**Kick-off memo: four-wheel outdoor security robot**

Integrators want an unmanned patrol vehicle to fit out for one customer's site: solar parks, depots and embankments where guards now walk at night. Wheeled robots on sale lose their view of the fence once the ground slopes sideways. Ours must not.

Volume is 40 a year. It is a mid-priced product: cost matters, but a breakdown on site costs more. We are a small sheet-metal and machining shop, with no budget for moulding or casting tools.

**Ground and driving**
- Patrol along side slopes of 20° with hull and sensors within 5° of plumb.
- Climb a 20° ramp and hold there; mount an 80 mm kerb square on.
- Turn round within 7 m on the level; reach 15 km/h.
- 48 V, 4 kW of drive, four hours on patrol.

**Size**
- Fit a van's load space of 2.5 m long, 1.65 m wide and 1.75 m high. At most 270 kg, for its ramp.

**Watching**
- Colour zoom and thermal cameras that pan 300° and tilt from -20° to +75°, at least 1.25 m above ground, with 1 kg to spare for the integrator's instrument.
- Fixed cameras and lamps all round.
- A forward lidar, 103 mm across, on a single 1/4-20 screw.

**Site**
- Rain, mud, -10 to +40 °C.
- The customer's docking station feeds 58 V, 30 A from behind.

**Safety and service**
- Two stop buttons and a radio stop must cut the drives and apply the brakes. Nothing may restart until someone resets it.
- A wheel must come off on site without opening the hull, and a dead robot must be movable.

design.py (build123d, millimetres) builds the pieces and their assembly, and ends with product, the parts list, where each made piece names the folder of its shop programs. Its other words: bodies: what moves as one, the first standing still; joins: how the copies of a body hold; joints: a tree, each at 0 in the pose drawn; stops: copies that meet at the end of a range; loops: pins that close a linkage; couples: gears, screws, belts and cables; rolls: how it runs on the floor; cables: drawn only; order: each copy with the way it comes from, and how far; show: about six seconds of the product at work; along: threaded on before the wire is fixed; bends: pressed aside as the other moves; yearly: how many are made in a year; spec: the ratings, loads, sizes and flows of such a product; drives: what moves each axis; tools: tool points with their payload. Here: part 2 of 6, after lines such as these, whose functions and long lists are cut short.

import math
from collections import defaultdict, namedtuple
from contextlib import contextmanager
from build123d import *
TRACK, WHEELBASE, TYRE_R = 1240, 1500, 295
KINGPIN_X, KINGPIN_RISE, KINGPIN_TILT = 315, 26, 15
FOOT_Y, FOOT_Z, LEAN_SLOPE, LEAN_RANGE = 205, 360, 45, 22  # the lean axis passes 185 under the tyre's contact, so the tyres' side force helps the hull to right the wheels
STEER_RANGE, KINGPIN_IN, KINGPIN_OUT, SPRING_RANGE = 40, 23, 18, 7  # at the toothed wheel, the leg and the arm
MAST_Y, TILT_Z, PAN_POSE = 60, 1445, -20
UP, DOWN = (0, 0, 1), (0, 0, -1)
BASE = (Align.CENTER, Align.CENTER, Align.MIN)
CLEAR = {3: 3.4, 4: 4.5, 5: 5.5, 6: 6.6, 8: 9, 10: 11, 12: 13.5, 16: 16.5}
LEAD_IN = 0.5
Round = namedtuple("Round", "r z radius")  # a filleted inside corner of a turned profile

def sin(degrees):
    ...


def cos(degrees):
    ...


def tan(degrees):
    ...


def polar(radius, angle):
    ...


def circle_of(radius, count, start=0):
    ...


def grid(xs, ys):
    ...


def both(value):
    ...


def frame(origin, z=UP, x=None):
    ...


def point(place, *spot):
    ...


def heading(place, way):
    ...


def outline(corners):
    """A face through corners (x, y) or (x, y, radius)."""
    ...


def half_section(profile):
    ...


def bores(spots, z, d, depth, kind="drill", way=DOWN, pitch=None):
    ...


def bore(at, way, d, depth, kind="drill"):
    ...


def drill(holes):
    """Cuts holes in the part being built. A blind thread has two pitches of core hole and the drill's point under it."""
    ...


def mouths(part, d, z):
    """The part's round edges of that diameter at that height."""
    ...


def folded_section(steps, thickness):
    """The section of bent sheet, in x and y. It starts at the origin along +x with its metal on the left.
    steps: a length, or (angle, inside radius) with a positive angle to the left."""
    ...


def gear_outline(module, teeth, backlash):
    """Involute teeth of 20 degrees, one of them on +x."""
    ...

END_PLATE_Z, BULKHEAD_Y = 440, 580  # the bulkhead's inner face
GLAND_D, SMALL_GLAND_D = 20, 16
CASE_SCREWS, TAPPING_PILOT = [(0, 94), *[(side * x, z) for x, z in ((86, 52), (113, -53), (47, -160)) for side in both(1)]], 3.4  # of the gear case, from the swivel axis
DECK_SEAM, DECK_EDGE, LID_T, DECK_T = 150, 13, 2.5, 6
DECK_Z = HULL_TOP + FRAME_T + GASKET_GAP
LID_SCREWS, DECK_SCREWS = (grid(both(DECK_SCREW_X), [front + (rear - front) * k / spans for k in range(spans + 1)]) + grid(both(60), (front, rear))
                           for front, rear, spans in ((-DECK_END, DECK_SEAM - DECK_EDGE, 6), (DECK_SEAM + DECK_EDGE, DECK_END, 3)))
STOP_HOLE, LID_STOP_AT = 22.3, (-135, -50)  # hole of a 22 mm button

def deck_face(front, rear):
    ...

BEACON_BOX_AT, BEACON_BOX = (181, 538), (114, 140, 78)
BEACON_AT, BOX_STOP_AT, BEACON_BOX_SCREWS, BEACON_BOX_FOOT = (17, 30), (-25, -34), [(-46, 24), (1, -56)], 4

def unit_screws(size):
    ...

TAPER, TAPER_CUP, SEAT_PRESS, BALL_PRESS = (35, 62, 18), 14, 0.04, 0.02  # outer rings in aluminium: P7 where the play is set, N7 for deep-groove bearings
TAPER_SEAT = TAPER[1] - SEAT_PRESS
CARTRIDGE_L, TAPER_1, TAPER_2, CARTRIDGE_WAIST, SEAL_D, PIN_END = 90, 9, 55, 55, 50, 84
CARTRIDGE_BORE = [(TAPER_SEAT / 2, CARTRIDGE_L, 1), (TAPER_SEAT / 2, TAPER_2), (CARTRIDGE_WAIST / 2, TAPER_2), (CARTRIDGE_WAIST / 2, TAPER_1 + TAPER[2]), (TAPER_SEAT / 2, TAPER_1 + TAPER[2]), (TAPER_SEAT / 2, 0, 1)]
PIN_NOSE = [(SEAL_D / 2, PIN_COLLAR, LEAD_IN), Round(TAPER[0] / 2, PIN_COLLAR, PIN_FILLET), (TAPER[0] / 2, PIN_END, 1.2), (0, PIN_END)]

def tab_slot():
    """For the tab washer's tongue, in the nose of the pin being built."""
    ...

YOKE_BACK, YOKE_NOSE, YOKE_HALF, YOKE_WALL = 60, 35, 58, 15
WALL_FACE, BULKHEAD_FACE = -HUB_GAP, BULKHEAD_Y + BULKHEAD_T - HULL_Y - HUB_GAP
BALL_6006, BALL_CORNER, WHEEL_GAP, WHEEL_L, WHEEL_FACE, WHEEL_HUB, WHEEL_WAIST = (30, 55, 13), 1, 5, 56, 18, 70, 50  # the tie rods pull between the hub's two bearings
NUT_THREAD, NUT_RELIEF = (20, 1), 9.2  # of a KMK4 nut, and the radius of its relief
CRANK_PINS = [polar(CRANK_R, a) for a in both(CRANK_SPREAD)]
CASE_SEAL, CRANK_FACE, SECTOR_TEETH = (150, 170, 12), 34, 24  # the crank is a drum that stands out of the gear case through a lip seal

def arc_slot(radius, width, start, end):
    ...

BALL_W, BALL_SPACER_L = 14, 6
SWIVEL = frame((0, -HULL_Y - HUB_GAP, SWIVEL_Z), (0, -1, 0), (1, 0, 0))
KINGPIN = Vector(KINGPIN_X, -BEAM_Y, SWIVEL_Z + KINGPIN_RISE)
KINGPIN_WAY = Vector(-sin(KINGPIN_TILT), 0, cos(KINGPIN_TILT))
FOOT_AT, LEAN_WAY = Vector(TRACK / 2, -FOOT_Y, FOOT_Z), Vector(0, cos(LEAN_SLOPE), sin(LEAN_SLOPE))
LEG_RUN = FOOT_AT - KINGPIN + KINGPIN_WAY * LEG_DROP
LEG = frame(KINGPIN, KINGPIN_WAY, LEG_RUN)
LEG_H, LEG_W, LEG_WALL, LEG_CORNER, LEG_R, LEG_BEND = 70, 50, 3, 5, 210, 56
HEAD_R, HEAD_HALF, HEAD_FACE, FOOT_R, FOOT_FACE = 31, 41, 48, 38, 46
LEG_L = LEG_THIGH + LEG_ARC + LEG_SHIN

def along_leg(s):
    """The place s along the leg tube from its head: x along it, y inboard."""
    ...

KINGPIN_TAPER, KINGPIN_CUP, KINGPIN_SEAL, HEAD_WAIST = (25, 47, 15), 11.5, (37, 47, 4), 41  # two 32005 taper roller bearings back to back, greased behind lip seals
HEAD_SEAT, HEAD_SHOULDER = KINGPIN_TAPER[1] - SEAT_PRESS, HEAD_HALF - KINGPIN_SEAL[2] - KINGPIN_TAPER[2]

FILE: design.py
HEAD_BORE = [(HEAD_SEAT / 2, HEAD_HALF), (HEAD_SEAT / 2, HEAD_SHOULDER), (HEAD_WAIST / 2, HEAD_SHOULDER)]
HEAD_POCKET, HEAD_POCKET_DEPTH = (40, 60, 10.5), 18  # inside the tube


def make_leg_head():
    with BuildPart() as head:
        with BuildSketch():
            Circle(HEAD_R)
            Rectangle(HEAD_FACE, 2 * HEAD_R, align=(Align.MIN, Align.CENTER))
        extrude(amount=HEAD_HALF, both=True)
        with BuildSketch(Plane.YZ.offset(HEAD_FACE)):
            RectangleRounded(*HEAD_POCKET)
        extrude(amount=-HEAD_POCKET_DEPTH, mode=Mode.SUBTRACT)
        revolve(half_section([(0, HEAD_HALF), *HEAD_BORE, *[(r, -z) for r, z in reversed(HEAD_BORE)], (0, -HEAD_HALF)]), axis=Axis.Z, mode=Mode.SUBTRACT)
        chamfer([e for e in head.edges().filter_by(GeomType.CIRCLE) if abs(e.radius - HEAD_SEAT / 2) < 0.01 and abs(e.arc_center.Z) > HEAD_HALF - 1], LEAD_IN)
    return head.part


SHIN_WAY = heading(LEG * along_leg(LEG_L), (1, 0, 0))
FOOT_MITRE = math.degrees(math.asin(SHIN_WAY.dot(LEAN_WAY)))
FOOT_SEAM = Pos(0, 0, CARTRIDGE_L / 2) * Rot(0, FOOT_MITRE, 0) * frame((FOOT_FACE, 0, 0), (1, 0, 0), DOWN)  # the face that the shin is welded to
FOOT_BLOCK = FOOT_FACE + 10


def make_leg_foot():
    with BuildPart() as foot:
        with BuildSketch():
            Circle(FOOT_R)
            Rectangle(FOOT_BLOCK, 2 * FOOT_R, align=(Align.MIN, Align.CENTER))
        extrude(amount=CARTRIDGE_L)
        split(bisect_by=Plane(FOOT_SEAM), keep=Keep.BOTTOM)
        revolve(half_section([(0, CARTRIDGE_L), *[c[:2] for c in CARTRIDGE_BORE], (0, 0)]), axis=Axis.Z, mode=Mode.SUBTRACT)
        chamfer([e for e in foot.edges().filter_by(GeomType.CIRCLE) if abs(e.radius - TAPER_SEAT / 2) < 0.01 and abs(e.arc_center.Z - CARTRIDGE_L / 2) > CARTRIDGE_L / 2 - 1], LEAD_IN)
    return foot.part


SLEEVE_L, SLEEVE_FLANGE = YOKE_HALF - YOKE_WALL - 0.05, HEAD_SHOULDER + KINGPIN_TAPER[2]
KINGPIN_SLEEVE = [(CLEAR[16] / 2, 0, LEAD_IN), (KINGPIN_TAPER[0] / 2 + 0.01, 0, LEAD_IN), (KINGPIN_TAPER[0] / 2 + 0.01, SLEEVE_FLANGE), (KINGPIN_SEAL[0] / 2, SLEEVE_FLANGE, LEAD_IN),
                  (KINGPIN_SEAL[0] / 2, SLEEVE_L, 1), (CLEAR[16] / 2, SLEEVE_L, LEAD_IN)]


def make_kingpin_sleeve():  # two meet in each head, and are faced to suit so that they set the bearings' preload; their chamfers lead into the yoke
    with BuildPart() as part:
        revolve(half_section(KINGPIN_SLEEVE), axis=Axis.Z)
    return part.part


DOUBLER_L, DOUBLER_W, DOUBLER_T = 100, LEG_H - 2 * LEG_CORNER, 6
DOUBLER_FACE = LEG_W / 2 + DOUBLER_T


def make_leg_doubler():
    """Welded to the leg's inner wall from corner to corner, it carries the steering lug and meets the steering stop."""
    with BuildPart() as plate:
        Box(DOUBLER_L, DOUBLER_T, DOUBLER_W, align=(Align.MIN, Align.CENTER, Align.CENTER))
    return plate.part


# Steering stop: a bar on the yoke's back, whose buffer the leg meets at full lock. x runs along that leg from the kingpin, y away from it
BAR_T, BAR_W, BAR_END, PAD_AT, PAD_D, PAD_H, PAD_STUD = 15, 60, 84, 68, 30, 10, 12
YOKE = frame(KINGPIN, KINGPIN_WAY, (cos(KINGPIN_TILT), 0, sin(KINGPIN_TILT)))
BAR_MITRE, BAR_OFFSET = LEG_RUN.get_angle(heading(YOKE, (1, 0, 0))) + KINGPIN_IN - 90, DOUBLER_FACE + PAD_H + BAR_T / 2
BAR_START = YOKE_NOSE / cos(BAR_MITRE) + BAR_OFFSET * tan(BAR_MITRE)
BAR_HOLES = bore((PAD_AT, -BAR_T / 2, 0), (0, 1, 0), 8, BAR_T, "tap")


def make_steering_stop():
    mitre = BAR_T / 2 * tan(BAR_MITRE)
    with BuildPart() as bar:
        extrude(outline([(BAR_START - mitre, -BAR_T / 2), (BAR_END, -BAR_T / 2), (BAR_END, BAR_T / 2), (BAR_START + mitre, BAR_T / 2)]), amount=BAR_W / 2, both=True)
        drill(BAR_HOLES)
    return bar.part


STRIP_S, LEG_STRIP = 570, (140, 60, 6)  # with the cross-member swung past 22 degrees, this rubber on the shin backs up the controller's limit and keeps the tyre clear
LUG_S, LUG_TILT, LUG_W, LUG_T, LUG_L, LUG_EYE = 68, 18, 40, 15, 44, 28
LUG_HOLES = bores([(LUG_EYE, 0)], LUG_T / 2, 10, LUG_T, "tap")


def make_steering_lug():
    bevel = LUG_T / 2 * tan(LUG_TILT)
    with BuildPart() as lug:
        extrude(Plane.XZ * outline([(-bevel, -LUG_T / 2), (LUG_L, -LUG_T / 2), (LUG_L, LUG_T / 2), (bevel, LUG_T / 2)]), amount=LUG_W / 2, both=True)
        drill(LUG_HOLES)
    return lug.part


LEG_TUBE = LEG * Pos(HEAD_FACE, 0, 0)
LUG = LEG_TUBE * Pos(LUG_S, DOUBLER_FACE, 0) * Rot(0, 0, 90) * Rot(0, -LUG_TILT, 0)
WHEEL_AT = SWIVEL * Pos(0, 0, BULKHEAD_FACE + WHEEL_GAP) * Rot(0, 0, 90)
CRANK_BALL = WHEEL_AT * Pos(*CRANK_PINS[1], CRANK_FACE + BALL_SPACER_L + BALL_W / 2)
LUG_BALL = LUG * Pos(LUG_EYE, 0, LUG_T / 2 + BALL_SPACER_L + BALL_W / 2)
TIE_SPAN, TIE_D, TIE_THREAD = LUG_BALL.position - CRANK_BALL.position, 16, 24
TIE_L = round(TIE_SPAN.length - 60)
TIE_ROD = [(0, 0), (TIE_D / 2, 0, LEAD_IN), (TIE_D / 2, TIE_L, LEAD_IN), (0, TIE_L)]
TIE_HOLES = bore((0, 0, TIE_L), DOWN, 10, TIE_THREAD, "blind tap") + bore((0, 0, 0), UP, 10, TIE_THREAD, "blind tap")


def make_tie_rod():
    with BuildPart() as rod:
        revolve(half_section(TIE_ROD), axis=Axis.Z)
        drill(TIE_HOLES)
    return rod.part


# ------------------------------------------------------------------ knuckle and rubber torsion unit; z is the lean axis, x outboard
UNIT_SIDE, UNIT_WALL, UNIT_CORNER, UNIT_L, CORE_SIDE, CORE_L, SQUARE, CORE_TWIST = 68, 4, 11, 100, 38, 104, 30, 25
KNUCKLE_HALF, KNUCKLE_TOP, LEVER_T = 42, 50, 10
FLANGE_D, FLANGE_FLATS, FLANGE_T, FLANGE_GAP, FLANGE_SINK, PILOT_D, PILOT_L = 84, 66, 13, 2, 8.5, 30, 14
FLANGE_SCREWS = grid(both(24), both(24))
FLANGE_LOW = -FLANGE_GAP - FLANGE_T
LEAN_PIN = [(0, FLANGE_LOW - PILOT_L), (PILOT_D / 2 - 0.02, FLANGE_LOW - PILOT_L, LEAD_IN), (PILOT_D / 2 - 0.02, FLANGE_LOW), (FLANGE_D / 2, FLANGE_LOW, LEAD_IN),
            (FLANGE_D / 2, -FLANGE_GAP, LEAD_IN), Round(SEAL_D / 2, -FLANGE_GAP, 1.5), *PIN_NOSE]
LEAN_PIN_HOLES = bores(FLANGE_SCREWS, -FLANGE_GAP, CLEAR[8], FLANGE_T) + bores(FLANGE_SCREWS, -FLANGE_GAP, 14, FLANGE_SINK, "flat")
LEAN_PIN_HOLLOW = bore((0, 0, FLANGE_LOW - PILOT_L), UP, 22, 94)


def make_lean_pin():
    with BuildPart() as pin:
        revolve(half_section(LEAN_PIN), axis=Axis.Z)
        Box(FLANGE_FLATS, FLANGE_FLATS, 2 * PIN_END, mode=Mode.INTERSECT)
        drill(LEAN_PIN_HOLES + LEAN_PIN_HOLLOW)
        tab_slot()
    return pin.part


# The arm turns in two flanged bushes, one in the knuckle's inner wall and one in its cover. They take its side and cocking loads, and the rubber only springs
BUSH, BUSH_FLANGE, JOURNAL_L = (50, 55, 10), (63, 1.9), 12
KNUCKLE_END, KNUCKLE_RECESS, RECESS_SIDE, KNUCKLE_LEAD = CORE_L / 2 + JOURNAL_L - 2, 3, 70, 0.5
KNUCKLE_MOUTH, BUSH_SEAT = UNIT_L / 2 + KNUCKLE_RECESS, BUSH[1] - 0.04
KNUCKLE_SECTION = [(-KNUCKLE_HALF, -KNUCKLE_HALF, 7), (KNUCKLE_HALF, -KNUCKLE_HALF, 7), (KNUCKLE_HALF, KNUCKLE_TOP, 4), (-KNUCKLE_HALF, KNUCKLE_TOP, 4)]
KNUCKLE_ROOF, KNUCKLE_SCREWS = KNUCKLE_TOP - UNIT_SIDE / 2, grid(both(35.5), both(35.5))
KNUCKLE_TOP_HOLES = bores(FLANGE_SCREWS, KNUCKLE_TOP, 8, KNUCKLE_ROOF + 2, "tap") + bores([(0, 0)], KNUCKLE_TOP, PILOT_D + 0.05, PILOT_L - LEVER_T + 1, "flat")
KNUCKLE_SET_HOLES = bores(grid(both(28), (0,)), -KNUCKLE_HALF, 8, KNUCKLE_HALF - UNIT_SIDE / 2, "tap", UP)
KNUCKLE_END_HOLES = [h for y, z in KNUCKLE_SCREWS for h in bore((KNUCKLE_MOUTH, y, z), (-1, 0, 0), 5, 13, "blind tap")]
STOP_R, EAR_R, EAR_L, STOP_PIN_D, STOP_SLEEVE_D, STOP_T = 55, 15, 32, 16, 30, 16  # two buffered shoulder screws on the inner side end the arm's travel
STOP_PIN_OUT, STOP_PIN_TAIL = CORE_L / 2 + JOURNAL_L + STOP_T - KNUCKLE_END, 18
KNUCKLE_STOP_HOLES = [h for y in both(STOP_R) for h in bore((-KNUCKLE_END, y, 0), (1, 0, 0), STOP_PIN_D, EAR_L, "ream")]


def make_knuckle():
    body = outline(KNUCKLE_SECTION)
    with BuildPart() as knuckle:
        with BuildSketch(Plane.YZ.offset(-KNUCKLE_END)):
            add(body)
        extrude(amount=KNUCKLE_END + KNUCKLE_MOUTH)
        with BuildSketch(Plane.YZ.offset(-KNUCKLE_END)) as ears:
            add(body)
            SlotCenterToCenter(2 * STOP_R, 2 * EAR_R)
            fillet([ears.vertices().sort_by_distance((*spot, 0))[0] for spot in grid(both(KNUCKLE_HALF), both(EAR_R))], 10.5)
        extrude(amount=EAR_L)
        with BuildSketch(Plane.YZ):
            RectangleRounded(UNIT_SIDE + 0.1, UNIT_SIDE + 0.1, UNIT_CORNER)
        extrude(amount=UNIT_L / 2, both=True, mode=Mode.SUBTRACT)
        with BuildSketch(Plane.YZ.offset(UNIT_L / 2)):
            RectangleRounded(RECESS_SIDE, RECESS_SIDE, UNIT_CORNER + 1)
        extrude(amount=KNUCKLE_RECESS, mode=Mode.SUBTRACT)
        drill(bore((-KNUCKLE_END, 0, 0), (1, 0, 0), BUSH_SEAT, KNUCKLE_END - UNIT_L / 2))
        chamfer([wire.edges()[0] for wire in knuckle.faces().sort_by(Axis.X)[0].inner_wires()] + knuckle.faces().sort_by(Axis.X)[-1].inner_wires()[0].edges(), KNUCKLE_LEAD)
        drill(KNUCKLE_TOP_HOLES + KNUCKLE_SET_HOLES + KNUCKLE_STOP_HOLES + KNUCKLE_END_HOLES)
    return knuckle.part


KNUCKLE_PLAY = 0.4  # the cover's spigot stands clear of the torsion unit, and its face leaves the arm end float
SPIGOT_FACE, KNUCKLE_FACE = UNIT_L / 2 + KNUCKLE_PLAY, KNUCKLE_END - KNUCKLE_PLAY
KNUCKLE_COVER_HOLES = bores(KNUCKLE_SCREWS, KNUCKLE_FACE, CLEAR[5], KNUCKLE_FACE - KNUCKLE_MOUTH)


def make_knuckle_cover():
    """Shuts the torsion unit in and carries the outer bush, centred by its spigot; z is outboard."""
    with BuildPart() as cover:
        with BuildSketch(Plane.XY.offset(KNUCKLE_MOUTH)):
            add(Rot(0, 0, -90) * outline(KNUCKLE_SECTION))
        extrude(amount=KNUCKLE_FACE - KNUCKLE_MOUTH)
        with BuildSketch(Plane.XY.offset(SPIGOT_FACE)):
            RectangleRounded(RECESS_SIDE - 0.05, RECESS_SIDE - 0.05, UNIT_CORNER + 1)
        extrude(amount=KNUCKLE_MOUTH - SPIGOT_FACE)
        drill(bores([(0, 0)], KNUCKLE_FACE, BUSH_SEAT, KNUCKLE_FACE - SPIGOT_FACE) + KNUCKLE_COVER_HOLES)
        chamfer(mouths(cover, BUSH_SEAT, KNUCKLE_FACE), KNUCKLE_LEAD)
    return cover.part


SQUARE_HOLE, THRUST_D, THRUST_T, SUNK_HEAD = SQUARE + 0.1, 64, 7, (24, 6.5)  # the head of a countersunk M12 screw
ARM_JOURNAL = [(SQUARE / 2, 0), (BUSH[0] / 2 - 0.04, 0, 1), (BUSH[0] / 2 - 0.04, JOURNAL_L, 1), (SQUARE / 2, JOURNAL_L)]
THRUST_WASHER = [(CLEAR[12] / 2, 0), (THRUST_D / 2, 0, LEAD_IN), (THRUST_D / 2, THRUST_T, 4), (SUNK_HEAD[0] / 2 + 0.5, THRUST_T), (CLEAR[12] / 2, THRUST_T - 0.5 - (SUNK_HEAD[0] - CLEAR[12]) / 2)]


def make_arm_journal():
    """Three sit on each square shaft: one in each bush, and one between stop plate and root."""
    with BuildPart() as journal:
        revolve(half_section(ARM_JOURNAL), axis=Axis.Z)
        Box(SQUARE_HOLE, SQUARE_HOLE, JOURNAL_L, align=BASE, mode=Mode.SUBTRACT)
    return journal.part


def make_thrust_washer():
    """It runs on the outer bush's flange and keeps the arm in; the stop plate runs on the inner one's."""
    with BuildPart() as washer:
        revolve(half_section(THRUST_WASHER), axis=Axis.Z)
    return washer.part


FOOT = frame(FOOT_AT - LEAN_WAY * CARTRIDGE_L / 2, LEAN_WAY, -SHIN_WAY)
LEAN = frame(FOOT.position, LEAN_WAY, (1, 0, 0))
KNUCKLE = LEAN * Pos(0, 0, FLANGE_LOW - LEVER_T - KNUCKLE_TOP)
SPRING = frame(KNUCKLE.position, (1, 0, 0), LEAN_WAY)
CORE = SPRING * Rot(0, 0, CORE_TWIST)

# Lean stop: a hardened pin in a lug on the foot's inner flank runs in a slot of the lever. It holds the wheel up if the cable parts
PEG, PEG_X, PEG_REACH, PEG_LUG = (16, 60), 20, 17, (32, 30, 40)
PEG_LUG_AT = FOOT * Pos(PEG_X, -FOOT_R, 1) * Rot(0, 0, -90)
PEG_SEAT = PEG[0] - SEAT_PRESS
PEG_SPOT = point(LEAN.inverse() * PEG_LUG_AT, PEG_REACH, 0, 0)
PEG_R, PEG_ANGLE, PEG_PLAY = math.hypot(PEG_SPOT.X, PEG_SPOT.Y), math.degrees(math.atan2(PEG_SPOT.Y, PEG_SPOT.X)) % 360, 0.5


def make_lean_stop():
    with BuildPart() as lug:
        Box(*PEG_LUG, align=(Align.MIN, Align.CENTER, Align.MIN))
        drill(bores([(PEG_REACH, 0)], PEG_LUG[2], PEG_SEAT, PEG_LUG[2]))
        chamfer(mouths(lug, PEG_SEAT, 0), LEAD_IN)
    return lug.part


# The knuckle turns 0.74 of the swivel angle: more, and the wheels' weight would cancel the hull's. The lever is swept back from its cable, so the downhill wheel,
# whose leg the linkage turns further, also leans further, and the two wheels stay nearly parallel across a slope
LEVER_R, LEVER_ANGLE, LEVER_EYE_R, LEVER_LOBE_R = 134, 156, 16, 20
LEVER_HOLES = bores(FLANGE_SCREWS, LEVER_T, CLEAR[8], LEVER_T) + bores([polar(LEVER_R, LEVER_ANGLE)], LEVER_T, 10.2, LEVER_T)
LEVER_BORE = PILOT_D + 0.1


def lever_slot():
    swing = LEAN_RANGE - math.degrees(PEG_PLAY / PEG_R)
    return arc_slot(PEG_R, PEG[0] + 2 * PEG_PLAY, PEG_ANGLE - swing, PEG_ANGLE + swing)


def belt(*circles):
    """The outline of a taut band round circles (x, y, radius), which are given anticlockwise."""
    normals = [math.degrees(math.atan2(y1 - y0, x1 - x0) - math.acos((r0 - r1) / math.hypot(x1 - x0, y1 - y0))) for (x0, y0, r0), (x1, y1, r1) in zip(circles, circles[1:] + circles[:1])]
    arcs = [Edge.make_three_point_arc(*(Vector(x, y) + polar(r, start + (end - start) % 360 * share) for share in (0, 0.5, 1))) for (x, y, r), start, end in zip(circles, normals[-1:] + normals, normals)]
    return Face(Wire([edge for arc, following in zip(arcs, arcs[1:] + arcs[:1]) for edge in (arc, Edge.make_line(arc @ 1, following @ 0))]))


def make_lean_lever():
    slot = lever_slot()
    with BuildPart() as lever:
        extrude(belt((0, 0, FLANGE_D / 2), (*polar(LEVER_R, LEVER_ANGLE), LEVER_EYE_R), (*polar(PEG_R, PEG_ANGLE + LEAN_RANGE), LEVER_LOBE_R)), amount=LEVER_T, dir=UP)
        extrude(slot, amount=LEVER_T, dir=UP, mode=Mode.SUBTRACT)
        drill(LEVER_HOLES + bores([(0, 0)], LEVER_T, LEVER_BORE, LEVER_T))
    return lever.part


FORK_ROOT, FORK_TIP, FORK_PRONG, FORK_CORNER = 37, 62, 12, 6.5


def make_stop_plate():
    """Turns with the arm; at both ends of the travel its two forks, along y, meet the pins' sleeves, which give 3 degrees more under a blow."""
    gap = STOP_SLEEVE_D / 2 + STOP_R * sin(SPRING_RANGE)
    prong = [(gap, FORK_ROOT, FORK_CORNER), (gap, FORK_TIP, 3), (gap + FORK_PRONG, FORK_TIP, 8)]
    half = prong[::-1] + [(-x, *rest) for x, *rest in prong]
    with BuildPart() as plate:
        with BuildSketch():
            add(outline(half + [(-x, -y, r) for x, y, r in half]))
            Rectangle(SQUARE_HOLE, SQUARE_HOLE, rotation=CORE_TWIST, mode=Mode.SUBTRACT)
        extrude(amount=STOP_T)
    return plate.part


# ------------------------------------------------------------------ wheel arm; sizes along the axle are from the wheel's middle plane, outboard positive
STOP_FACE, ROOT_W = -CORE_L / 2 - JOURNAL_L - STOP_T, 52
ROOT_FACE = STOP_FACE - JOURNAL_L
ROOT_END, ARM_PLANE = ROOT_FACE - ROOT_W, ROOT_FACE - ROOT_W / 2
ARM_D, ARM_WALL, ARM_TIP = 45, 8, 19
BOSS_D, BOSS_END, BOSS_FACE = 52, ARM_PLANE - 28, -72
AXLE_AT = Vector(TRACK / 2, -WHEELBASE / 2, TYRE_R)
ARM_SPAN = KNUCKLE.position - AXLE_AT
AXLE = frame(AXLE_AT, (1, 0, 0), ARM_SPAN)  # z outboard, x along the arm, y up
AXLE_D, AXLE_BORE, KEY_W, KEY_H, KEY_L, KEY_SINK, KEYWAY_TOP = 25, 12, 8, 7, 32, 4, 15.8  # DIN 6885 keys
SHAFT_START, SHAFT_END = ROOT_END + 0.5, CORE_L / 2 + JOURNAL_L - 0.5
SHAFT_HOLES = bore((0, 0, SHAFT_END), DOWN, 12, 25, "blind tap") + bore((0, 0, SHAFT_START), UP, 12, 25, "blind tap")
ARM_CLIP_XS, PLUG_X = (170, 340), 255
ROOT_D, ROOT_HALF, SOCKET_D, SOCKET_FLOOR, SOCKET_MOUTH, SOCKET_PRESS, CROSS_PIN, CROSS_PIN_AT = 68, 30, 57, 34, 100, 0.06, (10, 55), 50
ARM_SEAT_D, ARM_SEAT_START, ARM_END = ARM_D - 0.4, ARM_SPAN.length - SOCKET_MOUTH - 1, ARM_SPAN.length - SOCKET_FLOOR
ARM_TUBE = [(ARM_D / 2 - ARM_WALL, ARM_TIP), (ARM_D / 2, ARM_TIP), (ARM_D / 2, ARM_SEAT_START - 8), (ARM_SEAT_D / 2, ARM_SEAT_START), (ARM_SEAT_D / 2, ARM_END, 1), (ARM_D / 2 - ARM_WALL, ARM_END)]
ARM_HOLES = bores(grid((*ARM_CLIP_XS, PLUG_X), (0,)), ARM_D / 2, 3, ARM_WALL + 0.5, "tap")
ARM_PIN_HOLE = bore((ARM_SPAN.length - CROSS_PIN_AT, ARM_D / 2, 0), (0, -1, 0), CROSS_PIN[0], ARM_D, "ream")


def make_square_shaft():
    with BuildPart() as shaft:
        with Locations((0, 0, SHAFT_START)):
            Box(SQUARE, SQUARE, SHAFT_END - SHAFT_START, align=BASE)
        drill(SHAFT_HOLES)
    return shaft.part


def make_arm_tube():
    """Along x from the axle, coped for its boss, which lies along y."""
    with BuildPart() as tube:
        revolve(Rot(0, 90, 0) * half_section(ARM_TUBE), axis=Axis.X)
        Cylinder(BOSS_D / 2, 2 * ARM_D, rotation=(90, 0, 0), mode=Mode.SUBTRACT)
        drill(ARM_HOLES + ARM_PIN_HOLE)
    return tube.part


ROOT = frame(point(SPRING, 0, 0, ARM_PLANE), -ARM_SPAN, heading(AXLE, (0, 1, 0)))  # z along the arm, x up
ROOT_TWIST = ARM_SPAN.get_angle(LEAN_WAY) + CORE_TWIST  # of the square shaft to the arm
SOCKET_R, ROOT_FLAT_END = (ARM_SEAT_D - SOCKET_PRESS) / 2, ROOT_HALF - 3
ARM_ROOT = [(0, -ROOT_HALF), (ROOT_D / 2, -ROOT_HALF, 10), (ROOT_D / 2, ROOT_HALF - 8), (SOCKET_D / 2, SOCKET_FLOOR + 6), (SOCKET_D / 2, SOCKET_MOUTH - 30), (SOCKET_D / 2 - 2, SOCKET_MOUTH),
            (SOCKET_R, SOCKET_MOUTH, 1), (SOCKET_R, SOCKET_FLOOR), (0, SOCKET_FLOOR)]
ROOT_PIN_HOLE = bore((0, SOCKET_D / 2, CROSS_PIN_AT), (0, -1, 0), CROSS_PIN[0], SOCKET_D, "ream")
ROOT_SQUARE = [polar(SQUARE_HOLE / math.sqrt(2), 45 + 90 * k + ROOT_TWIST) for k in range(4)]  # x and z
ARM_BOSS = [(AXLE_D / 2 + 0.015, BOSS_END, LEAD_IN), (BOSS_D / 2, BOSS_END, 1.5), (BOSS_D / 2, BOSS_FACE, LEAD_IN), (AXLE_D / 2 + 0.015, BOSS_FACE, LEAD_IN)]


def make_arm_root():
    with BuildPart() as root:
        revolve(half_section(ARM_ROOT), axis=Axis.Z)
        with Locations(*[(0, y, ROOT_FLAT_END) for y in both(ROOT_W)]):
            Box(ROOT_D, ROOT_W, 2 * ROOT_HALF, align=(Align.CENTER, Align.CENTER, Align.MAX), mode=Mode.SUBTRACT)
        extrude(Plane.XZ * outline(ROOT_SQUARE), amount=ROOT_W, both=True, mode=Mode.SUBTRACT)
        drill(ROOT_PIN_HOLE)
    return root.part


def keyway():
    Box(KEYWAY_TOP, KEY_W, -3 * BOSS_END, align=(Align.MIN, Align.CENTER, Align.CENTER), mode=Mode.SUBTRACT)


def make_arm_boss():
    with BuildPart() as boss:
        revolve(half_section(ARM_BOSS), axis=Axis.Z)
        keyway()
    return boss.part


CALIPER_ANGLE, BRACKET_T, CALIPER_SCREWS, CALIPER_EAR = 32, 12, grid((57,), both(18)), 10  # close over the arm, the caliper passes under the swung hull at full bump
BRACKET_TURN = math.degrees(math.atan2(CALIPER_SCREWS[0][1], CALIPER_SCREWS[0][0]))  # the bracket takes the upper two of the ear's three holes, so screws and key pass the arm
BRACKET_Z = BOSS_FACE - BRACKET_T  # flush with the boss's face, and welded on the inboard side
BRACKET_HOLES = bores(CALIPER_SCREWS, BRACKET_T, 8, BRACKET_T, "tap")


def make_caliper_bracket():
    with BuildPart() as bracket:
        with BuildSketch():
            Circle(BOSS_D / 2 + 8)
            add(outline([(0, -30), (69, -30, 10), (69, 30, 10), (0, 30)]))
            Circle(BOSS_D / 2 + 0.15, mode=Mode.SUBTRACT)
        extrude(amount=BRACKET_T)
        drill(BRACKET_HOLES)
    return bracket.part


# ------------------------------------------------------------------ hub motor and wheel; z is the axle, outboard positive
BALL_6205, BEARING_IN, AXLE_COLLAR, NUT_H = (25, 52, 15), 40, 30, 9
BEARING_OUT = BEARING_IN + BALL_6205[2]
AXLE_TIP, AXLE_TAIL = BEARING_OUT + NUT_H + 1, BOSS_END - NUT_H - 2
AXLE_PROFILE = [(AXLE_BORE / 2, AXLE_TAIL, LEAD_IN), (10, AXLE_TAIL, 1), (10, BOSS_END - 1), (NUT_RELIEF, BOSS_END - 1), (NUT_RELIEF, BOSS_END + 2), (AXLE_D / 2, BOSS_END + 2, LEAD_IN), (AXLE_D / 2, BOSS_FACE),
                (AXLE_COLLAR / 2, BOSS_FACE), (AXLE_COLLAR / 2, -BEARING_OUT, 0.8), (AXLE_D / 2, -BEARING_OUT), (AXLE_D / 2, BEARING_OUT - 2, LEAD_IN),
                (NUT_RELIEF, BEARING_OUT - 2), (NUT_RELIEF, BEARING_OUT + 1), (10, BEARING_OUT + 1), (10, AXLE_TIP, 1), (AXLE_BORE / 2, AXLE_TIP, LEAD_IN)]
AXLE_THREADS = [(*NUT_THREAD, AXLE_TAIL, BOSS_END - 1), (*NUT_THREAD, AXLE_TIP, BEARING_OUT + 1)]
KEY_ZS, WINDOW_Z, WINDOW_L = (-110, -20), 15, 32


def make_axle():
    with BuildPart() as axle:
        revolve(half_section(AXLE_PROFILE), axis=Axis.Z)
        with BuildSketch(Plane.YZ.offset(AXLE_D / 2 - KEY_SINK)):
            with Locations(*grid((0,), KEY_ZS)):
                SlotOverall(KEY_L, KEY_W, rotation=90)
        extrude(amount=KEY_H, mode=Mode.SUBTRACT)
        with BuildSketch(Plane.YZ):
            with Locations((0, WINDOW_Z)):
                SlotOverall(WINDOW_L, AXLE_BORE - 1, rotation=90)
        extrude(amount=AXLE_D, mode=Mode.SUBTRACT)
    return axle.part


STATOR_BORE, STATOR_D, STATOR_HALF, COIL_HALF, SLOTS, ROTOR_BORE, ROTOR_D, ROTOR_HALF = 140, 196, 18, 26, 27, 197.6, 212, 20
CARRIER_LOW, CARRIER_TOP, CARRIER_NOSE, CARRIER_HUB, CARRIER_LIP, CABLE_WAY_Z = -21, -2, 33, 45, 146, 10  # the stator is pressed against the lip
CARRIER_END = [(AXLE_D / 2 + 0.015, BEARING_IN, LEAD_IN), (CARRIER_NOSE / 2, BEARING_IN), (CARRIER_NOSE / 2, BEARING_IN - 2), (CARRIER_HUB / 2, BEARING_IN - 2, LEAD_IN)]

CARRIER = [*CARRIER_END, (CARRIER_HUB / 2, CARRIER_TOP), (STATOR_BORE / 2 + 0.04, CARRIER_TOP, 1), (STATOR_BORE / 2 + 0.04, -STATOR_HALF), (CARRIER_LIP / 2, -STATOR_HALF),
           (CARRIER_LIP / 2, CARRIER_LOW, LEAD_IN), (CARRIER_HUB / 2, CARRIER_LOW), *[(r, -z, *rest) for r, z, *rest in reversed(CARRIER_END)]]
CARRIER_HOLES = bores(circle_of(45, 6, 30), CARRIER_TOP, 35, CARRIER_TOP - CARRIER_LOW)
CARRIER_RECESS_D, CARRIER_WEB = 124, 10
TONGUE_W = 8  # the laminations' tongue, which keys the stator when the cold loosens its fit
NOTCH_AT = (1 - STATOR_BORE / 2, 0)


def make_stator_carrier():
    with BuildPart() as carrier:
        revolve(half_section(CARRIER), axis=Axis.Z)
        keyway()
        with Locations((0, 0, CABLE_WAY_Z)):
            Box(CARRIER_HUB, AXLE_BORE, BEARING_IN, align=(Align.MIN, Align.CENTER, Align.MIN), mode=Mode.SUBTRACT)  # the cable's way out
        with BuildSketch():
            with Locations((NOTCH_AT[0] - TONGUE_W / 2, 0)):
                SlotCenterToCenter(TONGUE_W, TONGUE_W)
        extrude(amount=CARRIER_LOW, mode=Mode.SUBTRACT)
        with BuildSketch(Plane.XY.offset(CARRIER_TOP)):
            Circle(CARRIER_RECESS_D / 2)
            Circle(CARRIER_HUB / 2, mode=Mode.SUBTRACT)
        extrude(amount=CARRIER_LOW + CARRIER_WEB - CARRIER_TOP, mode=Mode.SUBTRACT)
        drill(CARRIER_HOLES)
    return carrier.part


DRUM_D, DRUM_HALF, DRUM_WAIST, WAIST_HALF = 236, 32, 226, 13
SPOKE_PAIRS, SPOKE_SWEEP, SPOKE_HUB_Z, SPOKE_RIM_Z, SPOKE_THREAD, WELL_R, SPOKE_L = 18, 3, 21, 10, 7, 190, 80
COVER_SCREW_R, COVER_SCREW_COUNT, COVER_SCREW_START = 112, 6, 180 / SPOKE_PAIRS
SPOKE_ENDS = [(Vector(*polar(DRUM_D / 2, a + side * (-1) ** k * SPOKE_SWEEP), side * SPOKE_HUB_Z), Vector(*polar(WELL_R, a), side * SPOKE_RIM_Z))  # on each flange they lead and trail in turn
              for side in both(1) for k in range(SPOKE_PAIRS) for a in [360 * k / SPOKE_PAIRS]]
SPOKE_PLACES = [frame(rim, rim - hub) for hub, rim in SPOKE_ENDS]
DRUM_BORE, DRUM_LAND, LAND_L = ROTOR_D - 0.09, 207, 4  # the magnet ring is shrunk in against the land
DRUM = [(DRUM_BORE / 2, -DRUM_HALF, 1), (DRUM_D / 2, -DRUM_HALF, LEAD_IN), (DRUM_D / 2, -WAIST_HALF), (DRUM_WAIST / 2, -WAIST_HALF), (DRUM_WAIST / 2, WAIST_HALF),
        (DRUM_D / 2, WAIST_HALF), (DRUM_D / 2, DRUM_HALF, LEAD_IN), (DRUM_BORE / 2, DRUM_HALF, 1),
        (DRUM_BORE / 2, -ROTOR_HALF), (DRUM_LAND / 2, -ROTOR_HALF), (DRUM_LAND / 2, -ROTOR_HALF - LAND_L), (DRUM_BORE / 2, -ROTOR_HALF - LAND_L)]
DRUM_END_HOLES = [h for side in both(1) for h in bores(circle_of(COVER_SCREW_R, COVER_SCREW_COUNT, side * COVER_SCREW_START), side * DRUM_HALF, 5, 12.5, "blind tap", (0, 0, -side))]
DRUM_SPOKE_HOLES = [h for hub, rim in SPOKE_ENDS for h in bore(hub, hub - rim, 4, SPOKE_THREAD + 1, "blind tap")]
RING_PIN_HOLES = [h for a in (6, 126, 246) for h in bore((*polar(DRUM_WAIST / 2, a), 0), (*polar(-1, a), 0), 5, (DRUM_WAIST - DRUM_BORE) / 2 + 0.5, "tap")]  # set screws key the magnet ring when heat loosens it; it is spotted through these holes once it is in


def make_hub_drum():
    with BuildPart() as drum:
        revolve(half_section(DRUM), axis=Axis.Z)
        drill(DRUM_END_HOLES + DRUM_SPOKE_HOLES + RING_PIN_HOLES)
    return drum.part


COVER_FLANGE_T, COVER_DISH, COVER_DISH_D, COVER_BOSS, COVER_THROAT, SPIGOT_L = 5, 44, 192, 62, 42, 7
RING_Z, RING_GROOVE, RING_DEPTH = 28.2, 2.8, 1.55  # for a 2 mm O-ring
DISC_D, DISC_T, DISC_BORE, DISC_SCREWS = 200, 4, 48, circle_of(33, 6)
SPIGOT_R, SPIGOT_END = DRUM_BORE / 2 - 0.04, DRUM_HALF - SPIGOT_L
COVER_SEAT = BALL_6205[1] - SEAT_PRESS  # the outer rings turn under the load: tight up to 85 C, and their C4 clearance takes up the press
COVER_PROFILE = [(COVER_THROAT / 2, BEARING_OUT), (COVER_SEAT / 2, BEARING_OUT), (COVER_SEAT / 2, BEARING_IN, LEAD_IN), (COVER_DISH_D / 2 - 4, BEARING_IN), (ROTOR_D / 2 - 4, DRUM_HALF), (ROTOR_D / 2 - 4, SPIGOT_END),
                 (SPIGOT_R, SPIGOT_END, LEAD_IN), (SPIGOT_R, RING_Z - RING_GROOVE / 2), (ROTOR_D / 2 - RING_DEPTH, RING_Z - RING_GROOVE / 2), (ROTOR_D / 2 - RING_DEPTH, RING_Z + RING_GROOVE / 2),
                 (SPIGOT_R, RING_Z + RING_GROOVE / 2), (SPIGOT_R, DRUM_HALF), (DRUM_D / 2, DRUM_HALF), (DRUM_D / 2, DRUM_HALF + COVER_FLANGE_T, 1), (ROTOR_D / 2 - 2, DRUM_HALF + COVER_FLANGE_T), (COVER_DISH_D / 2, COVER_DISH)]
OUTER_COVER = COVER_PROFILE + [(36, COVER_DISH), (32, COVER_BOSS), (COVER_THROAT / 2, COVER_BOSS, LEAD_IN)]
INNER_COVER = COVER_PROFILE + [(42, COVER_DISH), (42, COVER_BOSS, LEAD_IN), (DISC_BORE / 2, COVER_BOSS), (DISC_BORE / 2, COVER_BOSS + 3, LEAD_IN), (COVER_THROAT / 2, COVER_BOSS + 3, LEAD_IN)]
COVER_HOLES = bores(circle_of(COVER_SCREW_R, COVER_SCREW_COUNT, COVER_SCREW_START), DRUM_HALF + COVER_FLANGE_T, CLEAR[5], COVER_FLANGE_T)
DISC_TAPS = bores(DISC_SCREWS, COVER_BOSS, 6, 14, "blind tap")


def make_outer_cover():
    with BuildPart() as cover:
        revolve(half_section(OUTER_COVER), axis=Axis.Z)
        drill(COVER_HOLES)
    return cover.part


def make_inner_cover():
    with BuildPart() as cover:
        revolve(half_section(INNER_COVER), axis=Axis.Z)
        drill(COVER_HOLES + DISC_TAPS)
    return cover.part


HUB_CAP_D, HUB_CAP_H, HUB_CAP_BORE = 60, 8, 36
HUB_CAP = [(HUB_CAP_BORE / 2, -5), (COVER_THROAT / 2 + 0.04, -5, LEAD_IN), (COVER_THROAT / 2 + 0.04, 0), (HUB_CAP_D / 2, 0), (HUB_CAP_D / 2, HUB_CAP_H, 2.5), (HUB_CAP_BORE / 2, HUB_CAP_H, LEAD_IN)]


def make_hub_cap():
    with BuildPart() as cap:
        revolve(half_section(HUB_CAP), axis=Axis.Z)
    return cap.part


def make_brake_disc():
    with BuildPart() as disc:
        with BuildSketch():
            Circle(DISC_D / 2)
            Circle(DISC_BORE / 2 + 0.2, mode=Mode.SUBTRACT)
            with Locations(*DISC_SCREWS):
                Circle(CLEAR[6] / 2, mode=Mode.SUBTRACT)
            with PolarLocations(58, 8):
                Circle(17, mode=Mode.SUBTRACT)
            with PolarLocations(86, 18):
                Circle(3, mode=Mode.SUBTRACT)
        extrude(amount=DISC_T)
    return disc.part


HALL_IN, HALL_OUT, HALL_SPAN, BOARD_T = 69, 98.2, 23, 1.6  # radii, and degrees to each side
HALL_R, HALL_ANGLES, HALL_LATCH = 96.8, (-16, 0, 16), (1.6, 4.1, 3.2)  # TO-92S latches let into three teeth, facing the magnets; their legs reach the board
HALL_SPOTS = [Rot(0, 0, angle) * Pos(HALL_R, 0, STATOR_HALF - HALL_LATCH[2]) for angle in HALL_ANGLES]


def make_hall_board():
    with BuildPart() as board:
        with BuildSketch():
            with BuildLine():
                ends = [ThreePointArc(polar(r, -HALL_SPAN), (r, 0), polar(r, HALL_SPAN)) for r in (HALL_IN, HALL_OUT)]
                for t in (0, 1):
                    Line(ends[0] @ t, ends[1] @ t)
            make_face()
        extrude(amount=BOARD_T, dir=UP)
    return board.part


# ------------------------------------------------------------------ mast: deck, two leaning struts and a shelf, welded
DECK_TOP, SHELF_Z, SHELF_T, SHELF_R = DECK_Z + DECK_T, 895, 6, 150
STRUT_X, STRUT_T, STRUT_FLANGE, STRUT_INSET = 120, 3, 30, 4
STRUT_WEB = [(216, DECK_TOP), (358, DECK_TOP), (208, SHELF_Z), (126, SHELF_Z)]  # y and z between the two bends
ANTENNA_AT, ISOLATOR_AT, RESET_AT = (56, 436), (-115, 500), (-70, 525)
MAST_GLANDS, BOX_GLANDS = [*grid(both(92), (280,)), (56, 280)], [(152, 540), (140, 490)]
DECK_HOLES = (bores(DECK_SCREWS, DECK_T, CLEAR[6], DECK_T) + bores([ISOLATOR_AT, RESET_AT], DECK_T, STOP_HOLE, DECK_T)
              + bores(MAST_GLANDS[:2], DECK_T, GLAND_D, DECK_T, "tap", pitch=1.5) + bores([MAST_GLANDS[2], *BOX_GLANDS, ANTENNA_AT], DECK_T, SMALL_GLAND_D, DECK_T, "tap", pitch=1.5)
              + bores([(BEACON_BOX_AT[0] + x, BEACON_BOX_AT[1] + y) for x, y in BEACON_BOX_SCREWS], DECK_T, 5, DECK_T, "tap"))


def make_mast_deck():
    with BuildPart() as deck:
        extrude(deck_face(DECK_SEAM + 0.5, BULKHEAD_Y - 1), amount=DECK_T)
        drill(DECK_HOLES)
    return deck.part


def strut_edges():
    """The web's two slanted edges, each from its start to its end, less what keeps the flanges from dipping into deck and shelf; they are welded too."""
    edges = [(Vector(STRUT_WEB[a]), Vector(STRUT_WEB[b])) for a, b in ((1, 2), (3, 0))]
    return [(a + (b - a).normalized() * 0.5, b - (b - a).normalized() * STRUT_INSET) for a, b in edges]


def make_strut_right():
    """A tapered channel; its flanges fold toward +z."""
    with BuildPart() as strut:
        extrude(outline(STRUT_WEB), amount=STRUT_T)
        for start, end in strut_edges():
            way = (end - start).normalized()
            section = Plane(start, x_dir=way.cross(Vector(UP)), z_dir=-way) * folded_section([(90, STRUT_T), STRUT_FLANGE], STRUT_T)
            extrude(section, amount=(end - start).length, dir=way)
    return strut.part


def make_strut_left():
    other = make_strut_right()
    with BuildPart() as strut:
        add(other)
        mirror(about=Plane.XY, mode=Mode.REPLACE)
    return strut.part


PILLAR_W, PILLAR_R, PILLAR_ANGLES = 20, 116, (90, 210, 330)
PILLARS = [polar(PILLAR_R, angle) for angle in PILLAR_ANGLES]
SHELF_CABLES, SPEAKER_SCREWS, GROMMET_HOLE = grid(both(62), (52,)), grid(both(70), (-62,)), 25
MAST_UNITS = {"Mast controller": ((120, 86, 35), 4, [(0, -10)]), "Camera switch": ((72, 64, 30), 3, [(0, 68)])}  # as on the tray
SHELF_HOLES = (bores(PILLARS, SHELF_T, CLEAR[8], SHELF_T) + bores(SHELF_CABLES, SHELF_T, GROMMET_HOLE, SHELF_T) + bores(SPEAKER_SCREWS, SHELF_T, 6, SHELF_T, "tap")
               + bores([(x + dx, y + dy) for size, _, spots in MAST_UNITS.values() for x, y in spots for dx, dy in unit_screws(size)], SHELF_T, CLEAR[4], SHELF_T))


def make_mast_shelf():
    x, y = STRUT_X + 8, STRUT_WEB[2][0] - MAST_Y + 16
    with BuildPart() as shelf:
        with BuildSketch():
            Circle(SHELF_R)
            add(outline([(-x, 0), (x, 0), (x, y, 10), (-x, y, 10)]))
        extrude(amount=SHELF_T)
        drill(SHELF_HOLES)
    return shelf.part


PANEL_T, PANEL_H, RING_T, RING_R = 1.5, 102, 4, 140
PILLAR_L, TIER_ZS, PANEL_SCREW_ZS = 2 * PANEL_H + RING_T, (PANEL_H / 2, 1.5 * PANEL_H + RING_T), both(22)
PILLAR_END_HOLES = bore((0, 0, PILLAR_L), DOWN, 8, 18, "blind tap") + bore((0, 0, 0), UP, 8, 18, "blind tap")
PILLAR_SIDE_HOLES = [h for z in TIER_ZS for dz in PANEL_SCREW_ZS for h in bore((PILLAR_W / 2, 0, z + dz), (-1, 0, 0), 4, 10, "blind tap")]


def make_mast_pillar():
    with BuildPart() as pillar:
        Box(PILLAR_W, PILLAR_W, PILLAR_L, align=BASE)
        drill(PILLAR_END_HOLES + PILLAR_SIDE_HOLES)
    return pillar.part


# Three panels make one six-sided tier of lamps; each has a narrow flat on its pillar and a lamp on either wing.
LAMP, REAR_STALK, TIER_FLAT, PANEL_FLAT = (78, 70, 40), 40, 116, PILLAR_R + PILLAR_W / 2 + PANEL_T
PANEL_KNEE, PANEL_TIP, PANEL_ROUND = (PANEL_FLAT - TIER_FLAT * cos(30)) / sin(30), TIER_FLAT * tan(30) - 1.5, 2 * PANEL_T * tan(15)
PANEL_WING = PANEL_TIP + PANEL_KNEE - PANEL_ROUND
PANEL_FOLDS = [PANEL_WING, (30, PANEL_T), 2 * (TIER_FLAT * sin(30) - PANEL_KNEE * cos(30) - PANEL_ROUND), (30, PANEL_T), PANEL_WING]
PANEL = Rot(0, 0, -30) * Pos(TIER_FLAT, -PANEL_TIP) * Rot(0, 0, 90)  # in a tier whose pillar stands on +x
PANEL_LAMPS = [Rot(0, 0, angle) * frame((TIER_FLAT, 0, 0), (1, 0, 0), (0, 1, 0)) for angle in both(30)]
PANEL_SCREWS = [frame((PANEL_FLAT, 0, z), (1, 0, 0)) for z in PANEL_SCREW_ZS]
PANEL_HOLES = [h for places, d in ((PANEL_LAMPS, CLEAR[10]), (PANEL_SCREWS, CLEAR[4])) for place in places
               for h in bore((PANEL.inverse() * place).position, heading(PANEL.inverse() * place, DOWN), d, PANEL_T)]


def make_lamp_panel():
    with BuildPart() as panel:
        extrude(folded_section(PANEL_FOLDS, PANEL_T), amount=PANEL_H / 2, both=True)
        drill(PANEL_HOLES)
    return panel.part


def make_tier_ring():
    with BuildPart() as ring:
        with BuildSketch():
            Circle(RING_R)
            Circle(PILLAR_R - PILLAR_W, mode=Mode.SUBTRACT)
            with PolarLocations(PILLAR_R, len(PILLAR_ANGLES), PILLAR_ANGLES[0]):
                Rectangle(PILLAR_W + 0.5, PILLAR_W + 0.5, mode=Mode.SUBTRACT)
        extrude(amount=RING_T)
    return ring.part


# Pan and tilt share one stage: a worm gear motor behind a plate, and a spur pair in front of it
HEAD_MODULE, HEAD_TEETH, HEAD_PINION_TEETH, HEAD_BACKLASH = 1.25, 60, 20, 0.06
HEAD_CENTRES = HEAD_MODULE * (HEAD_TEETH + HEAD_PINION_TEETH) / 2
WORM_SCREWS, WORM_BUSH, WORM_SHAFT, WORM_OUT = grid((8, -25), both(9)), 11, 6, 28
GEAR_STEP, GEAR_FACE, GEAR_HUB, SPINDLE_D, SPINDLE_BORE, SPINDLE_FLAT = 4, 8, 10, 20, 12, 9
GEAR_L, GEAR_SCREW_Z = GEAR_STEP + GEAR_FACE + GEAR_HUB, GEAR_STEP + GEAR_FACE + GEAR_HUB / 2
HEAD_TIP, HEAD_PINION_TIP = (HEAD_MODULE * (teeth + 2) / 2 for teeth in (HEAD_TEETH, HEAD_PINION_TEETH))
HEAD_GEAR = [(SPINDLE_D / 2 + 0.015, 0, 0.3), (12, 0), (12, GEAR_STEP), (HEAD_TIP, GEAR_STEP), (HEAD_TIP, GEAR_STEP + GEAR_FACE), (17, GEAR_STEP + GEAR_FACE), (17, GEAR_L, LEAD_IN), (SPINDLE_D / 2 + 0.015, GEAR_L, 0.3)]
HEAD_GEAR_HOLES = bore((17, 0, GEAR_SCREW_Z), (-1, 0, 0), 5, 17 - SPINDLE_D / 2 + 0.5, "tap")
HEAD_PINION = [(WORM_SHAFT / 2 + 0.01, GEAR_STEP - 0.5, 0.3), (HEAD_PINION_TIP, GEAR_STEP - 0.5), (HEAD_PINION_TIP, GEAR_STEP + GEAR_FACE + 0.5), (9, GEAR_STEP + GEAR_FACE + 0.5), (9, GEAR_L - 1, LEAD_IN), (WORM_SHAFT / 2 + 0.01, GEAR_L - 1, 0.3)]
HEAD_PINION_HOLES = bore((9, 0, GEAR_SCREW_Z), (-1, 0, 0), 4, 9 - WORM_SHAFT / 2 + 1, "tap")


def make_head_gear():
    with BuildPart() as gear:
        revolve(half_section(HEAD_GEAR), axis=Axis.Z)
        extrude(gear_outline(HEAD_MODULE, HEAD_TEETH, HEAD_BACKLASH), amount=GEAR_L, mode=Mode.INTERSECT)
        drill(HEAD_GEAR_HOLES)
    return gear.part


def make_head_pinion():
    with BuildPart() as pinion:
        revolve(half_section(HEAD_PINION), axis=Axis.Z)
        extrude(gear_outline(HEAD_MODULE, HEAD_PINION_TEETH, HEAD_BACKLASH), amount=GEAR_L, mode=Mode.INTERSECT)
        drill(HEAD_PINION_HOLES)
    return pinion.part


CROWN_Z, CROWN_T, CROWN_R = SHELF_Z + SHELF_T + PILLAR_L, 6, 148
PAN_PILOT, PAN_SCREWS, DOME_SCREWS, CROWN_CABLES = 48, circle_of(29, 4), circle_of(133, 4, 45), circle_of(68, 4)
PAN_MOTOR = Rot(0, 0, 45) * Pos(HEAD_CENTRES, 0, CROWN_T) * Rot(0, 180, 0)
PAN_MOTOR_SPOTS = [tuple(point(PAN_MOTOR, x, y, 0))[:2] for x, y in [(0, 0), *WORM_SCREWS]]
CROWN_HOLES = (bores(PILLARS, CROWN_T, CLEAR[8], CROWN_T) + bores([(0, 0)], CROWN_T, PAN_PILOT + 0.4, CROWN_T) + bores(PAN_SCREWS, CROWN_T, CLEAR[4], CROWN_T)
               + bores(DOME_SCREWS, CROWN_T, CLEAR[4], CROWN_T) + bores(CROWN_CABLES, CROWN_T, GROMMET_HOLE, CROWN_T)
               + bores(PAN_MOTOR_SPOTS[:1], CROWN_T, WORM_BUSH, CROWN_T) + bores(PAN_MOTOR_SPOTS[1:], CROWN_T, CLEAR[3], CROWN_T))


def make_crown_plate():
    with BuildPart() as plate:
        Cylinder(CROWN_R, CROWN_T, align=BASE)
        drill(CROWN_HOLES)
    return plate.part


DOME_R, DOME_H, DOME_TOP_R, DOME_WALL, DOME_BELLY = 145, 135, 82, 3, (130, 72)
NICHE_R, NICHE_W, NICHE_LOW, NICHE_HIGH, VISOR_R, EYE_Z = 104, 64, 26, 108, 166, 52
NECK_D, NECK_H, NECK_SCREWS = 140, 47, circle_of(60, 3, 90)
EYE_PLACES = [Rot(0, 0, 90 * k) * frame((NICHE_R, 0, EYE_Z), (1, 0, 0), (0, 1, 0)) for k in range(4)]


def dome_body(inset):
    """The dome less its four niches, smaller by inset all round."""
    with BuildPart() as body:
        with BuildSketch(Plane.XZ):
            with BuildLine():
                arc = ThreePointArc((DOME_R - inset, 0), (DOME_BELLY[0] - inset, DOME_BELLY[1] - inset / 3), (DOME_TOP_R - inset / 2, DOME_H - inset))
                Polyline(arc @ 1, (0, DOME_H - inset), (0, 0), arc @ 0)
            make_face()
        revolve(axis=Axis.Z)
        with Locations((0, 0, NICHE_LOW - inset)):
            with PolarLocations(NICHE_R - inset, 4):
                Box(DOME_R, NICHE_W + 2 * inset, NICHE_HIGH - NICHE_LOW + 2 * inset, align=(Align.MIN, Align.CENTER, Align.MIN), mode=Mode.SUBTRACT)
    return body.part


def make_dome():
    outer, inner = dome_body(0), dome_body(DOME_WALL)
    with BuildPart() as dome:
        add(outer)
        with BuildSketch(Plane.XY.offset(NICHE_HIGH)):  # a visor over each camera
            with PolarLocations((VISOR_R + NICHE_R - 24) / 2, 4):
                RectangleRounded(VISOR_R - NICHE_R + 24, NICHE_W + 14, 14)
        extrude(amount=6)
        add(inner, mode=Mode.SUBTRACT)
        with BuildSketch():
            for x, y in DOME_SCREWS:
                SlotCenterPoint((1.02 * x, 1.02 * y), (x, y), 11)
        extrude(amount=16)
        drill(bores(DOME_SCREWS, 0, TAPPING_PILOT, 14, way=UP) + bores([(0, 0)], DOME_H, 72, DOME_WALL) + bores(NECK_SCREWS, DOME_H, CLEAR[4], DOME_WALL))
        with Locations(*EYE_PLACES):
            Cylinder(CLEAR[10] / 2, 3 * DOME_WALL, mode=Mode.SUBTRACT)
    return dome.part


def make_neck():
    with BuildPart() as neck:
        revolve(half_section([(52, 0), (NECK_D / 2, 0), (NECK_D / 2, NECK_H, 1), (NECK_D / 2 - 3, NECK_H), (NECK_D / 2 - 3, 3), (52, 3)]), axis=Axis.Z)
        with Locations(*NECK_SCREWS):
            Cylinder(5.5, 16, align=BASE)
        drill(bores(NECK_SCREWS, 0, TAPPING_PILOT, 14, way=UP))
    return neck.part


BALL_6004, BALL_6804, HOUSING_FOOT, HOUSING_D, HOUSING_BORE = (20, 42, 12), (20, 32, 7), (68, 26), 52, 36
HOUSING_L = CROWN_T + DOME_H + NECK_H - 1
PAN_SEAT, TILT_SEAT = (size[1] - BALL_PRESS for size in (BALL_6004, BALL_6804))
PAN_HOUSING = [(PAN_SEAT / 2, 0, LEAD_IN), (PAN_PILOT / 2, 0, LEAD_IN), (PAN_PILOT / 2, CROWN_T), (HOUSING_FOOT[0] / 2, CROWN_T), (HOUSING_FOOT[0] / 2, HOUSING_FOOT[1], 1), (HOUSING_D / 2, HOUSING_FOOT[1]),
               (HOUSING_D / 2, HOUSING_L, 1), (PAN_SEAT / 2, HOUSING_L, LEAD_IN),
               (PAN_SEAT / 2, HOUSING_L - BALL_6004[2]), (HOUSING_BORE / 2, HOUSING_L - BALL_6004[2]), (HOUSING_BORE / 2, BALL_6004[2]), (PAN_SEAT / 2, BALL_6004[2])]
# Dowels end the travel of pan and tilt. After switching on, each axis runs against one at low current, which zeroes its encoder
PAN_RANGE, TILT_LOW, TILT_HIGH, DOWEL, LONG_DOWEL = 170, -30, 90, (5, 20), (6, 36)
PAN_STOP_R, PAN_STOP_TIP, PAN_STOP_Z = (DOWEL[0] + LONG_DOWEL[0]) / 2 / sin(180 - PAN_RANGE), 34, HOUSING_L - 16
PAN_HOUSING_HOLES = bores(PAN_SCREWS, CROWN_T, 4, 12, "blind tap", UP) + bore((0, HOUSING_D / 2, PAN_STOP_Z), (0, -1, 0), DOWEL[0], (HOUSING_D - HOUSING_BORE) / 2 + 0.5, "ream")


def make_pan_housing():
    with BuildPart() as housing:
        revolve(half_section(PAN_HOUSING), axis=Axis.Z)
        drill(PAN_HOUSING_HOLES)
    return housing.part


COLLAR_D, COLLAR_L, TABLE_T, TABLE_HUB, TABLE_D, FLAT_L = 24, 4, 12, 12, 143.5, 8
TABLE_Z = HOUSING_L + COLLAR_L
PAN_TOP = TABLE_Z + TABLE_T + TABLE_HUB
PAN_SHAFT = [(SPINDLE_BORE / 2, -GEAR_L, LEAD_IN), (SPINDLE_D / 2, -GEAR_L, LEAD_IN), (SPINDLE_D / 2, HOUSING_L), (COLLAR_D / 2, HOUSING_L), (COLLAR_D / 2, TABLE_Z), (SPINDLE_D / 2, TABLE_Z),
             (SPINDLE_D / 2, PAN_TOP, LEAD_IN), (SPINDLE_BORE / 2, PAN_TOP, LEAD_IN)]
PAN_FLATS = (-GEAR_SCREW_Z, PAN_TOP - TABLE_HUB / 2)


def flats(places, turn=0):
    """Flats for set screws, on a spindle's +x side or turned from there."""
    with Locations(*[Rot(0, 0, turn) * Pos(SPINDLE_FLAT + SPINDLE_D / 2, 0, z) for z in places]):
        Box(SPINDLE_D, SPINDLE_D, FLAT_L, mode=Mode.SUBTRACT)


def make_pan_shaft():
    with BuildPart() as shaft:
        revolve(half_section(PAN_SHAFT), axis=Axis.Z)
        flats(PAN_FLATS)
    return shaft.part


CHEEK_IN, CHEEK_T, CHEEK_HALF, CHEEK_SCREW_Y, SHELL_SCREW_ANGLE = 20, 8, 46, 34, 35
CHEEK_OUT, CHEEK_H = CHEEK_IN + CHEEK_T, TILT_Z - CROWN_Z - TABLE_Z - TABLE_T
TURNTABLE = [(SPINDLE_D / 2 + 0.015, 0, LEAD_IN), (TABLE_D / 2, 0, LEAD_IN), (TABLE_D / 2, TABLE_T, LEAD_IN), (18, TABLE_T), (18, TABLE_T + TABLE_HUB, LEAD_IN), (SPINDLE_D / 2 + 0.015, TABLE_T + TABLE_HUB, LEAD_IN)]
TABLE_CHEEK_HOLES = bores(grid(both(CHEEK_IN + CHEEK_T / 2), both(CHEEK_SCREW_Y)), TABLE_T, CLEAR[4], TABLE_T)
TABLE_RIM_HOLES = [h for a in (180, 0) for b in both(SHELL_SCREW_ANGLE) for h in bore((*polar(TABLE_D / 2, a + b), TABLE_T / 2), (*polar(-1, a + b), 0), 4, 10, "blind tap")]
TABLE_SET_HOLE = bore((0, -18, TABLE_T + TABLE_HUB / 2), (0, 1, 0), 5, 18 - SPINDLE_D / 2 + 0.5, "tap")
TABLE_STOP_HOLE = bores([(0, -PAN_STOP_R)], TABLE_T, LONG_DOWEL[0], TABLE_T, "ream")


def make_turntable():
    with BuildPart() as table:
        revolve(half_section(TURNTABLE), axis=Axis.Z)
        drill(TABLE_CHEEK_HOLES + TABLE_RIM_HOLES + TABLE_SET_HOLE + TABLE_STOP_HOLE)
    return table.part


TILT_MOTOR_AT = (0.6 * HEAD_CENTRES, -0.8 * HEAD_CENTRES)
CHEEK_MOTOR_HOLES = bores([TILT_MOTOR_AT], CHEEK_T, WORM_BUSH, CHEEK_T) + bores([(TILT_MOTOR_AT[0] + x, TILT_MOTOR_AT[1] + y) for x, y in WORM_SCREWS], CHEEK_T, CLEAR[3], CHEEK_T)
CHEEK_FOOT_HOLES = [h for x in both(CHEEK_SCREW_Y) for h in bore((x, -CHEEK_H, CHEEK_T / 2), (0, 1, 0), 4, 10, "blind tap")]
CHEEK_THROAT, CHEEK_TOP, TILT_STOP_R = 29, 26, 23
TILT_STOP_ANGLE = (TILT_HIGH - TILT_LOW) / 2 + math.degrees(math.asin(DOWEL[0] / TILT_STOP_R))  # from straight down
CHEEK_STOP_HOLES = bores([polar(TILT_STOP_R, a - 90) for a in both(TILT_STOP_ANGLE)], CHEEK_T, DOWEL[0], CHEEK_T, "ream")
